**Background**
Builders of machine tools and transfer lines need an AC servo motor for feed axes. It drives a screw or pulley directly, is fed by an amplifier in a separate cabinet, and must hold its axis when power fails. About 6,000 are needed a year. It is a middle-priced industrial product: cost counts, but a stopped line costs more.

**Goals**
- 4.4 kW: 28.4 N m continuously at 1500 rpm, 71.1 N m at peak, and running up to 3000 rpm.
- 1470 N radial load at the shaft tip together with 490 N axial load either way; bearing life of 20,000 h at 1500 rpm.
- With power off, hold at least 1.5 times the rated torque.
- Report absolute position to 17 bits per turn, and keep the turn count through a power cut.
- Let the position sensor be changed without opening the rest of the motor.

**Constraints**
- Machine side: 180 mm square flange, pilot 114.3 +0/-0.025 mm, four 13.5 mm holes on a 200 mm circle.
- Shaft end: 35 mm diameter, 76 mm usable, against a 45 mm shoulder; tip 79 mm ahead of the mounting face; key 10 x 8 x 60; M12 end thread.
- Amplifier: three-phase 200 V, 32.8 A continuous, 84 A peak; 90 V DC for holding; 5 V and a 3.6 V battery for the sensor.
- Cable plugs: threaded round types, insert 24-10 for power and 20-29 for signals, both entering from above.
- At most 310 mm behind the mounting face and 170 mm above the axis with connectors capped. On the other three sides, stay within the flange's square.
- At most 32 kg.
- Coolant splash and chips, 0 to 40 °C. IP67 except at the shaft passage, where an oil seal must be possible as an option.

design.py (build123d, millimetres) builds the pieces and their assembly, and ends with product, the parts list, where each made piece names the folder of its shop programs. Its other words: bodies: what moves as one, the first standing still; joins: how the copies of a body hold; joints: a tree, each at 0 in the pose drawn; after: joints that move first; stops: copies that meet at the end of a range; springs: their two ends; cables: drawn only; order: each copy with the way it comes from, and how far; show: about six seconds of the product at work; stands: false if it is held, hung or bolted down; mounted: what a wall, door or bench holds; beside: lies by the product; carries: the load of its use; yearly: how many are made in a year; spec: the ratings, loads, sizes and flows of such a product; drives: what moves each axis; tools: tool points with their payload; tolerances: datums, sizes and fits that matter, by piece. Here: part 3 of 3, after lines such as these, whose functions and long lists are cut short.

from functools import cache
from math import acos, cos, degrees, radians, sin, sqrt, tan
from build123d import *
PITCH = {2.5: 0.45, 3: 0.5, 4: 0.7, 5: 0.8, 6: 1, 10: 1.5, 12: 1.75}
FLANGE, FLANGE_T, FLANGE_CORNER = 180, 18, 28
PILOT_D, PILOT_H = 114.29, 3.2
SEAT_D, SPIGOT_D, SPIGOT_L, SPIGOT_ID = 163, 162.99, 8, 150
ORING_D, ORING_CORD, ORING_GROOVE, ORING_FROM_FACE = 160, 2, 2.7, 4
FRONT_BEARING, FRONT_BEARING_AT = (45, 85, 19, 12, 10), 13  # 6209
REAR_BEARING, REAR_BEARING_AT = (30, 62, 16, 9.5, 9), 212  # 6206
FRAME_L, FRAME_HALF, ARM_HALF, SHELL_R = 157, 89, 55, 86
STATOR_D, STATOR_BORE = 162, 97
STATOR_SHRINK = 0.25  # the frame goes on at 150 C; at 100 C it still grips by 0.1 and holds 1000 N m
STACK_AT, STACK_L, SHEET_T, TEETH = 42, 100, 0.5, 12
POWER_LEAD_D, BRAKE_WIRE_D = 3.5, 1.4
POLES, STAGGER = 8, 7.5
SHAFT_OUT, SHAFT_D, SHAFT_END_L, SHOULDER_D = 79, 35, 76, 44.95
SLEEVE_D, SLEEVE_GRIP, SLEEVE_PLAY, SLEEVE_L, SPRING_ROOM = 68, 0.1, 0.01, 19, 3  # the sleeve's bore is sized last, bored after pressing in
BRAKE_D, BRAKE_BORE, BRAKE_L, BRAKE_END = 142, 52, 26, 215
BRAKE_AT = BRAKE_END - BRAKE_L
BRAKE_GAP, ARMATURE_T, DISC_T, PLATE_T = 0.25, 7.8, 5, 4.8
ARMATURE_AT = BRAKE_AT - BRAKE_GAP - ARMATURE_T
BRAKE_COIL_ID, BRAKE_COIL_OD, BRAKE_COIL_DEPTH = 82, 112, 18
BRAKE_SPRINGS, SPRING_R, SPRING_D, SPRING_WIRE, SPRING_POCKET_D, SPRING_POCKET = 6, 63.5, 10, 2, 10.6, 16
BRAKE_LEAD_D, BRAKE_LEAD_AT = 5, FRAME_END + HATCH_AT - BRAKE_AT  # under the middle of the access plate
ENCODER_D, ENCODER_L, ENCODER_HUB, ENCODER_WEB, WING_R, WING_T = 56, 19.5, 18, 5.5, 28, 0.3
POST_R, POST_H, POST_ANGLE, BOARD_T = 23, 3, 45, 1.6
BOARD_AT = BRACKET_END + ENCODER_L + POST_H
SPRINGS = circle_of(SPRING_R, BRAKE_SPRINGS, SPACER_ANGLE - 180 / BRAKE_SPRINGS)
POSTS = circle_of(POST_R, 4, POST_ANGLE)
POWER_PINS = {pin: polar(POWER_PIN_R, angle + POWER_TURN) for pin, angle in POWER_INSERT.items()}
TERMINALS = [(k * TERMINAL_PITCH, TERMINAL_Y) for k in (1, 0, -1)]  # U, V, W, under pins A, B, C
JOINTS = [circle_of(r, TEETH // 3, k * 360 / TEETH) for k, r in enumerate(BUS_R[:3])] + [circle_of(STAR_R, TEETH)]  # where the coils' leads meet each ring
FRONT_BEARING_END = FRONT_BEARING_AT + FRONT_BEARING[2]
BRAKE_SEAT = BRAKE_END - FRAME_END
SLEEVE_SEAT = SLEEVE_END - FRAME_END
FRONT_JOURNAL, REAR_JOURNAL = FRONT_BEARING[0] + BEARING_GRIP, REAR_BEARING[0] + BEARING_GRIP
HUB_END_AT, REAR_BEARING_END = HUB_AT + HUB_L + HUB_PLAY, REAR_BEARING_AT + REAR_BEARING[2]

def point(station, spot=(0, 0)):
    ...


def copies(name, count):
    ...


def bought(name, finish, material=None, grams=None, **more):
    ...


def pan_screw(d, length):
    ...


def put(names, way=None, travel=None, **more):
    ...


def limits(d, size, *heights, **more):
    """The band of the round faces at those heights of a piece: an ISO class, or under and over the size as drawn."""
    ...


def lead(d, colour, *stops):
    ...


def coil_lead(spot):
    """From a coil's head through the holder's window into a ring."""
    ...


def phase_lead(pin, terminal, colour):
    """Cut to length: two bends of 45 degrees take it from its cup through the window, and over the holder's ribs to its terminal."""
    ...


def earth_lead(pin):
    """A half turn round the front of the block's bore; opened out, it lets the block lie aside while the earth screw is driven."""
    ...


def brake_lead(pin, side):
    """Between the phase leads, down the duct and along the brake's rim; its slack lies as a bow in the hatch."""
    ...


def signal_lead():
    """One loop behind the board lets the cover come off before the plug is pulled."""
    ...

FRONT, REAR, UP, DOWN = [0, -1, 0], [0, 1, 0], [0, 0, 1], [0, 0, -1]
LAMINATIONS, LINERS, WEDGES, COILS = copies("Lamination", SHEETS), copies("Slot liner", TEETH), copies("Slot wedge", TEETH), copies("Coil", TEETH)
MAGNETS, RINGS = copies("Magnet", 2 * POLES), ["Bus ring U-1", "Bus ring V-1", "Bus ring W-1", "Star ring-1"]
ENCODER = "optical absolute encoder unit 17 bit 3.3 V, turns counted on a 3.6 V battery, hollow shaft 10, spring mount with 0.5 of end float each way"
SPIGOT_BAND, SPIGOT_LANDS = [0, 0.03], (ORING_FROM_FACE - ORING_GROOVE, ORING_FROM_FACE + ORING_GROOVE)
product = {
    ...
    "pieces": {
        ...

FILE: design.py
        "Coil": bought("enamelled copper wire 1.32 mm class F, 58 turns wound on the tooth", "copper", "copper", 191),
        "Slot liner": bought("slot liner, aramid paper 0.25 mm class F, folded", "#e8dfc4 plastic", "aramid paper", 2),
        "Magnet": bought("sintered NdFeB magnet N38UH 50 x 30 x 5.5, crowned", "nickel", "NdFeB", 48),
        "Rotor band": bought("aramid roving and epoxy banding tape, wound on", "#c9a84a plastic", "aramid and epoxy", 18),
        "Balance weight": bought("epoxy balancing putty", "grey plastic", "epoxy", 0.5),
        "Front bearing inner": bought("deep-groove ball bearing 6209-2RS 45x85x19", "steel", "bearing steel 100Cr6", 200),
        "Front bearing outer": bought("deep-groove ball bearing 6209-2RS 45x85x19", "steel", "bearing steel 100Cr6", 215),
        "Rear bearing inner": bought("deep-groove ball bearing 6206-2RS 30x62x16", "steel", "bearing steel 100Cr6", 95),
        "Rear bearing outer": bought("deep-groove ball bearing 6206-2RS 30x62x16", "steel", "bearing steel 100Cr6", 105),
        "Front circlip": bought("circlip DIN 471 45x1.75", "blackened steel", "spring steel", 8, flexible=True),
        "Hub circlip": bought("circlip DIN 471 38x1.75", "blackened steel", "spring steel", 6, flexible=True),
        "Wave spring": bought("wave spring washer 61x52x0.7 for a 62 bearing, 5 free, 140 N at 3", "blackened steel", "spring steel", 4, flexible=True),
        "O-ring": bought("ORING 160x2", "black rubber", "rubber NBR"),
        "Brake coil": bought("brake magnet coil 90 V DC 18.5 W, potted", "#7a3d1c plastic", "copper", 440),
        "Brake disc": bought("brake friction disc 116 x 5, lined on both sides, friction 0.35 or more, square bore 48", "#4a4038 plastic", "steel and friction lining", 230),
        "Brake socket": bought("keyed 2-pole brake socket 250 V 3 A", "white plastic", "PA6", 1),
        "Brake plug": bought("keyed 2-pole brake plug 250 V 3 A", "white plastic", "PA6", 1),
        "Hub key": bought("parallel key ISO 773 A 10x8x22", "steel", "steel C45", 12),
        "Shaft key": bought("parallel key ISO 773 C 10x8x60", "blackened steel", "steel C45", 37),
        "Encoder housing": bought(ENCODER, "aluminium", "aluminium", 85,
                                  threads=[{"male": False, "d": 2.5, "pitch": PITCH[2.5], "from": [x, y, ENCODER_L + POST_H], "to": [x, y, ENCODER_L + POST_H - 7]} for x, y in POSTS]),
        "Encoder shaft": bought(ENCODER, "steel", "stainless steel 303", 30),
        "Encoder plug": bought("JST GH 7-pole side-entry header with keyed plug, 50 V 1 A", "white plastic", "PA6", 1),
        "Power receptacle": bought("box receptacle MS3102A24-10P, 7 pins, 500 V 46 A", "#26272a paint", "aluminium", 75),
        "Encoder receptacle": bought("box receptacle MS3102A20-29P, 17 pins, 13 A", "#26272a paint", "aluminium", 40),
        "Power gasket": bought("receptacle flange gasket MS52000, shell 24", "black rubber", "rubber NBR", 1),
        "Encoder gasket": bought("receptacle flange gasket MS52000, shell 20", "black rubber", "rubber NBR", 1),
        "Power cap": bought("soft dust cap 38", "#101216 plastic", "TPE", 5),
        "Encoder cap": bought("soft dust cap 32", "#101216 plastic", "TPE", 5),
        "Phase terminal": bought("crimp ring terminal M4 for 5.5 mm2", "tin", "copper", 2),
        "Earth terminal": bought("crimp flag ring terminal M4 for 5.5 mm2", "tin", "copper", 2),
        "Earth washer": bought("serrated lock washer DIN 6798 A 4.3", "zinc steel", "spring steel", 0.2),
        "Terminal nut": bought("ISO4032 M4", "zinc steel"),
        "Rating label": bought("self-adhesive polyester rating label 37 x 26", "white plastic", "PET", 0.2),
        "Spring washer": bought("spring washer DIN 7980 M10", "zinc steel", "spring steel", 2),
        "Encoder washer": bought("spring washer DIN 7980 M4", "zinc steel", "spring steel", 0.2),
        "Seal washer": bought("bonded seal washer 6.7x11x1, steel ring with NBR lip", "zinc steel", "steel", 0.4),
        "Brake dowel": bought("ISO2338 4x16", "steel"),
        "Lead grommet": bought("self-adhesive grommet strip 7.5 x 0.8", "black rubber", "rubber EPDM", 0.6),
        # Socket screws without a spring washer are set with threadlocker, which is not listed as a join
        "Flange screw": bought("ISO4762 M10x30", "blackened steel"),
        "Bracket screw": bought("ISO4762 M10x65", "zinc steel"),
        "Retainer screw": bought("ISO4762 M5x16", "blackened steel"),
        "Plate screw": bought("ISO10642 M5x25", "blackened steel"),
        "Brake screw": bought("ISO4762 M6x14", "zinc steel"),
        "Port screw": bought("ISO4762 M6x8", "zinc steel"),
        "Cover screw": bought("ISO4762 M4x14", "blackened steel"),
        "Encoder screw": bought("ISO4762 M4x16", "blackened steel"),
        "Wing screw": pan_screw(3, 6),
        "Board screw": pan_screw(2.5, 6),
        "Power screw": pan_screw(3, 10),
        "Block screw": pan_screw(3, 40),
        "Foot screw": pan_screw(3, 12),
        "Signal screw": pan_screw(3, 10),
        "Access screw": pan_screw(3, 8),
        "Terminal screw": pan_screw(4, 8),
        "Earth screw": pan_screw(4, 10),
    },
    "bodies": {
        "stator": ["Frame-1"],
        "rotor": ["Shaft-1", *copies("Rotor core", 2), *MAGNETS, *copies("Rotor band", 2), *copies("Balance weight", 2), "Front bearing inner-1", "Rear bearing inner-1",
                  "Front circlip-1", "Hub circlip-1", "Hub key-1", "Brake hub-1", "Brake disc-1", "Encoder shaft-1", "Encoder washer-1", "Encoder screw-1"],
        "armature": ["Armature-1"],
    },
    "joins": [
        *[[sheet, after, "weld"] for sheet, after in zip(LAMINATIONS, LAMINATIONS[1:])],  # stacked on a mandrel, pressed to length and laser-welded along the six grooves
        *[[sheet, "Frame-1", "press"] for sheet in LAMINATIONS],  # a shrink fit
        ["Brake dowel-1", "Rear bracket-1", "press"], ["Lead grommet-1", "Frame-1", "glue"],
        *[[ring, "Bus holder-1", "glue"] for ring in RINGS],  # bedded in epoxy, which also fills the grooves once the coils' leads are joined
        # Impregnating varnish bonds stack, liners, wedges, insulators, coils and holder into one; each is listed with one neighbour
        *[[name, "End insulator-2", "glue"] for name in [*COILS, "Bus holder-1"]],
        *[[liner, name, "glue"] for liner, coil, wedge in zip(LINERS, COILS, WEDGES) for name in (coil, wedge)],
        ["End insulator-1", LAMINATIONS[0], "glue"], ["End insulator-2", LAMINATIONS[-1], "glue"],
        *[[f"Rotor core-{k}", "Shaft-1", "press"] for k in (1, 2)],  # a shrink fit, staggered in a fixture
        *[[magnet, f"Rotor core-{k // POLES + 1}", "glue"] for k, magnet in enumerate(MAGNETS)],
        ["Rotor band-1", MAGNETS[0], "glue"], ["Rotor band-2", MAGNETS[-1], "glue"],
        *[[f"Balance weight-{k}", f"Rotor core-{k}", "glue"] for k in (1, 2)],
        ["Front bearing inner-1", "Shaft-1", "press"], ["Rear bearing inner-1", "Shaft-1", "press"], ["Bearing sleeve-1", "Rear bracket-1", "press"],
        ["Front circlip-1", "Shaft-1", "snap"], ["Hub circlip-1", "Shaft-1", "snap"],
        ["Brake coil-1", "Brake body-1", "glue"], ["Brake socket-1", "Brake body-1", "glue"], ["Brake plug-1", "Brake socket-1", "press"],  # the plug is held by its contacts and latch
        ["Encoder plug-1", "Encoder board-1", "solder"], ["Rating label-1", "Frame-1", "glue"],
        ["Power cap-1", "Power receptacle-1", "press"], ["Encoder cap-1", "Encoder receptacle-1", "press"],  # stretched on, and pulled off by hand before use
    ],
    "joints": [
        {"name": "shaft", "type": "hinge", "on": "stator", "moves": "rotor", "at": point(FRONT_BEARING_AT + FRONT_BEARING[2] / 2), "axis": REAR, "after": {"brake": BRAKE_GAP}},
        {"name": "brake", "type": "slide", "on": "stator", "moves": "armature", "at": point(ARMATURE_AT), "axis": REAR, "range": [0, BRAKE_GAP]},
    ],

    "stops": [{"joint": "brake", "at": 0, "between": ["Armature-1", "Brake disc-1"]}, {"joint": "brake", "at": BRAKE_GAP, "between": ["Armature-1", "Brake body-1"]}],
    "springs": [{"copy": f"Brake spring-{k + 1}", "from": ["stator", point(BRAKE_AT + SPRING_POCKET, spot)], "to": ["armature", point(BRAKE_AT - BRAKE_GAP, spot)]} for k, spot in enumerate(SPRINGS)],
    "drives": [{"joint": "shaft", "by": ["Coil-1", "Magnet-1"], "rated": 28.4, "peak": 71.1, "speed": 18000, "brake": True}],  # all twelve coils and sixteen magnets drive it; one of each is named
    "tools": [{"on": "Shaft-1", "at": point(-SHAFT_OUT), "payload_kg": 150}],
    # Supply, all from the amplifier in its cabinet, which also holds the fuses, the overload cut-out and the stop circuit:
    #   three-phase 200 V, 32.8 A rated, 84 A peak: power pins A, B, C, 5.5 mm2 leads, screw terminals, bus rings U, V, W of 4.8 mm2, coils, star ring
    #   earth: power pin D, 5.5 mm2 lead, flag terminal and serrated washer on a screw of their own in the frame
    #   brake 90 V DC, 0.21 A: power pins E, F, 0.5 mm2 leads, plug under the access plate, coil; without current the springs apply it
    #   encoder 5 V 0.15 A, battery 3.6 V, RS-485 pair, shield: encoder receptacle, seven-core lead, board J1; ribbon from J2 to the optical unit
    # The power receptacle is wired on the bench, with ETFE leads and sleeved cups; each lead ends in a terminal or a plug, and nothing is soldered on the motor
    # The coils' leads are laser-welded into the rings' holes, over the holder's windows, before the stator goes into the frame
    "cables": [
        phase_lead(POWER_PINS["A"], TERMINALS[0], "red plastic"), phase_lead(POWER_PINS["B"], TERMINALS[1], "white plastic"), phase_lead(POWER_PINS["C"], TERMINALS[2], "blue plastic"),
        earth_lead(POWER_PINS["D"]), brake_lead(POWER_PINS["E"], 1), brake_lead(POWER_PINS["F"], -1),
        *[lead(BRAKE_WIRE_D, "yellow plastic", (point(BRAKE_AT + BRAKE_LEAD_AT, (x, BRAKE_D / 2 + 2)), DOWN), (point(BRAKE_AT + BRAKE_LEAD_AT, (x, BRAKE_COIL_OD / 2 - 0.1)), DOWN)) for x in (0.8, -0.8)],
        *[coil_lead(spot) for ring in JOINTS for spot in ring],
        signal_lead(),
        lead(0.8, "#c98a2b plastic", (point(BOARD_AT - 6, (0, -ENCODER_D / 2)), DOWN), (point(BOARD_AT - 1.8, (0, -ENCODER_D / 2 - 4.5)), REAR), (point(BOARD_AT + BOARD_T + 0.8, (0, 1.5 - ENCODER_D / 2)), UP)),
    ],
    "order": [
        put("Frame-1"),
        {"group": "wound stator", "steps": [
            put(LAMINATIONS[0]), *[put(sheet, REAR, 5) for sheet in LAMINATIONS[1:]],
            put(LINERS, REAR, STACK_L + 10), put("End insulator-1", FRONT, 10), put("End insulator-2", REAR, 10),
            put(COILS, in_place="wound"), put(WEDGES, REAR, STACK_L + 25),
            {"group": "bus", "steps": [put("Bus holder-1"), put(copies("Terminal nut", 3), REAR, 12), put(RINGS, REAR, 10)]},
            put("@bus", REAR, 10)]},
        # The stator is clocked by a weld groove in the shrink fixture, with its terminals under the window; the frame's seats and end faces are then turned true to its bore
        put("@wound stator", FRONT, 155), put("Lead grommet-1", UP, 15),
        {"group": "connector", "steps": [put("Connector block-1"), put("Power gasket-1", UP, 10), put("Power receptacle-1", UP, 20), put(copies("Power screw", 2), UP, 30)]},
        put("Block gasket-1", UP, 15), put("Earth washer-1", UP, 10), put("Earth terminal-1", UP, 10), put("Earth screw-1", UP, 15),
        put("@connector", UP, 15), put(copies("Foot screw", 2), UP, 40), put(copies("Block screw", 2), UP, 60),
        # The phase leads hang through the window, and are screwed down from the frame's open end
        put(copies("Phase terminal", 3), REAR, 20), put(copies("Terminal screw", 3), REAR, 25),
        {"group": "rotor", "steps": [
            put("Shaft-1"), put("Rotor core-1", REAR, 210), put("Rotor core-2", REAR, 160),
            put(MAGNETS[:POLES], FRONT, 55), put(MAGNETS[POLES:], REAR, 55), put("Rotor band-1", in_place="wound"), put("Rotor band-2", in_place="wound"),
            put("Balance weight-1", FRONT, 10), put("Balance weight-2", REAR, 10),
            put("Hub key-1", UP, 20), put("Brake hub-1", REAR, 100), put("Hub circlip-1", REAR, 80),
            {"group": "front end", "steps": [put("Front flange-1"), put(["Front bearing inner-1", "Front bearing outer-1"], FRONT, 40), put("O-ring-1", REAR, 20)]},
            put("@front end", FRONT, 120), put("Front circlip-1", FRONT, 95), put("Bearing retainer-1", FRONT, 95), put(copies("Retainer screw", 4), FRONT, 25)]},
        put("@rotor", FRONT, 235), put(copies("Flange screw", 4), FRONT, 45),
        {"group": "brake", "steps": [
            put("Brake body-1"), put("Brake coil-1", FRONT, 20), put("Brake socket-1", UP, 10), put(copies("Brake spring", BRAKE_SPRINGS), FRONT, 20), put(copies("Brake spacer", 3), FRONT, 15),
            put("Armature-1", FRONT, 20), put("Brake disc-1", FRONT, 15), put("Brake plate-1", FRONT, 15), put(copies("Plate screw", 3), FRONT, 30)]},
        {"group": "rear end", "steps": [
            # The sleeve is bored true to the bracket's spigot before the dowel goes in
            put("Rear bracket-1"), put("Bearing sleeve-1", FRONT, 70), put("Brake dowel-1", FRONT, 65), put("Wave spring-1", FRONT, 70), put(["Rear bearing inner-1", "Rear bearing outer-1"], FRONT, 70),
            put("@brake", FRONT, 55), put(copies("Seal washer", 4), REAR, 25), put(copies("Brake screw", 4), REAR, 35), put("O-ring-2", FRONT, 10)]},
        # The brake's plug is passed up through the hatch while the joint is still open. The brake is then released, so that its disc floats on to the hub,
        # and a sleeve through the tail hole presses the bearing's inner ring home
        put("@rear end", REAR, 85), put(copies("Spring washer", 4), REAR, 25), put(copies("Bracket screw", 4), REAR, 70),
        put("Brake plug-1", UP, 20), put("Access gasket-1", UP, 10), put("Access plate-1", UP, 10), put(copies("Access screw", 4), UP, 15),
        put(["Encoder housing-1", "Encoder shaft-1"], REAR, 15), put("Encoder washer-1", REAR, 15), put("Encoder screw-1", REAR, 25), put(copies("Wing screw", 2), REAR, 30),
        # The encoder is not set by hand: its angle to the magnets is measured at test and stored on the board
        {"group": "signal board", "steps": [put("Encoder board-1"), put("Encoder plug-1", REAR, 10)]},
        put("@signal board", REAR, 10), put(copies("Board screw", 4), REAR, 12),
        put("Cover gasket-1", REAR, 35), put("Encoder cover-1", REAR, 35), put(copies("Cover screw", 4), REAR, 50),
        put("Encoder gasket-1", UP, 10), put("Encoder receptacle-1", UP, 20), put(copies("Signal screw", 4), UP, 30),
        put("Seal washer-5", REAR, 15), put("Port screw-1", REAR, 20),
        put(["Power cap-1", "Encoder cap-1"], UP, 25), put("Rating label-1", UP, 10), put("Shaft key-1", UP, 10),
    ],
    "show": [
        {"move": {"brake": BRAKE_GAP}, "seconds": 0.4},
        {"move": {"shaft": 90}, "seconds": 0.7}, {"move": {"shaft": 180}, "seconds": 0.7},
        {"move": {"shaft": 1080}, "seconds": 2, "steady": True},
        {"move": {"shaft": 0}, "seconds": 2},
        {"move": {"brake": 0}, "seconds": 0.4},
    ],
    # The spigots are transition fits, drawn home by their screws; the sleeve's bore is 62 G6, and the journals are k5
    "tolerances": {
        "Frame": {"features": limits(SEAT_D, "H6", ORING_FROM_FACE, FRAME_L - ORING_FROM_FACE, position=0.04) + limits(STATOR_D, "H7", FRAME_L / 2)},
        "Front flange": {"features": limits(SPIGOT_D, SPIGOT_BAND, *(FLANGE_T + z for z in SPIGOT_LANDS)) + limits(PILOT_D, [-0.015, 0.01], -PILOT_H / 2)},
        "Rear bracket": {"features": limits(SPIGOT_D, SPIGOT_BAND, *(-z for z in SPIGOT_LANDS)) + limits(SLEEVE_D, "H7", (BRAKE_SEAT + SLEEVE_SEAT) / 2)},
        "Bearing sleeve": {"features": limits(SLEEVE_D + SLEEVE_GRIP, [0, 0.03], SLEEVE_L / 2) + limits(REAR_BEARING[1] + SLEEVE_PLAY, "H6", SLEEVE_L / 2, ra=0.8)},
        "Shaft": {"features": limits(SHAFT_D, [0, 0.01], -SHAFT_OUT / 2) + limits(FRONT_JOURNAL, [-0.008, 0.003], FRONT_BEARING_END - 2) + limits(REAR_JOURNAL, [-0.008, 0.001], REAR_BEARING_END - 2)},
        "Lamination": {"features": limits(STATOR_D + STATOR_SHRINK, [-0.04, 0.08], SHEET_T / 2)},
    },
    "carries": [{"on": ["Shaft-1"], "newtons": 1470}],
    "stands": False, "mounted": ["Front flange-1"], "beside": ["Shaft key-1"],  # four M12 through the flange hold it on the machine
    "spec": {"grams": 28000, "volts": 200, "watts": 4400, "mates": [["Front flange-1", "PCD 200"], ["Shaft-1", "M12"]],
             "work": [{"drive": "brake", "by": "motor", "out": "brake", "travel": BRAKE_GAP, "rated": 1900}],  # the "motor" is the brake's magnet, hot and 10 % under its voltage, against 1290 N of springs
             "loads": [{"on": "Shaft-1", "newtons": 1470, "way": DOWN, "at": point(-SHAFT_OUT)}, {"on": "Shaft-1", "newtons": 490, "way": REAR, "at": point(-SHAFT_OUT)}, {"joint": "shaft", "newton_metres": 71.1}]},
}
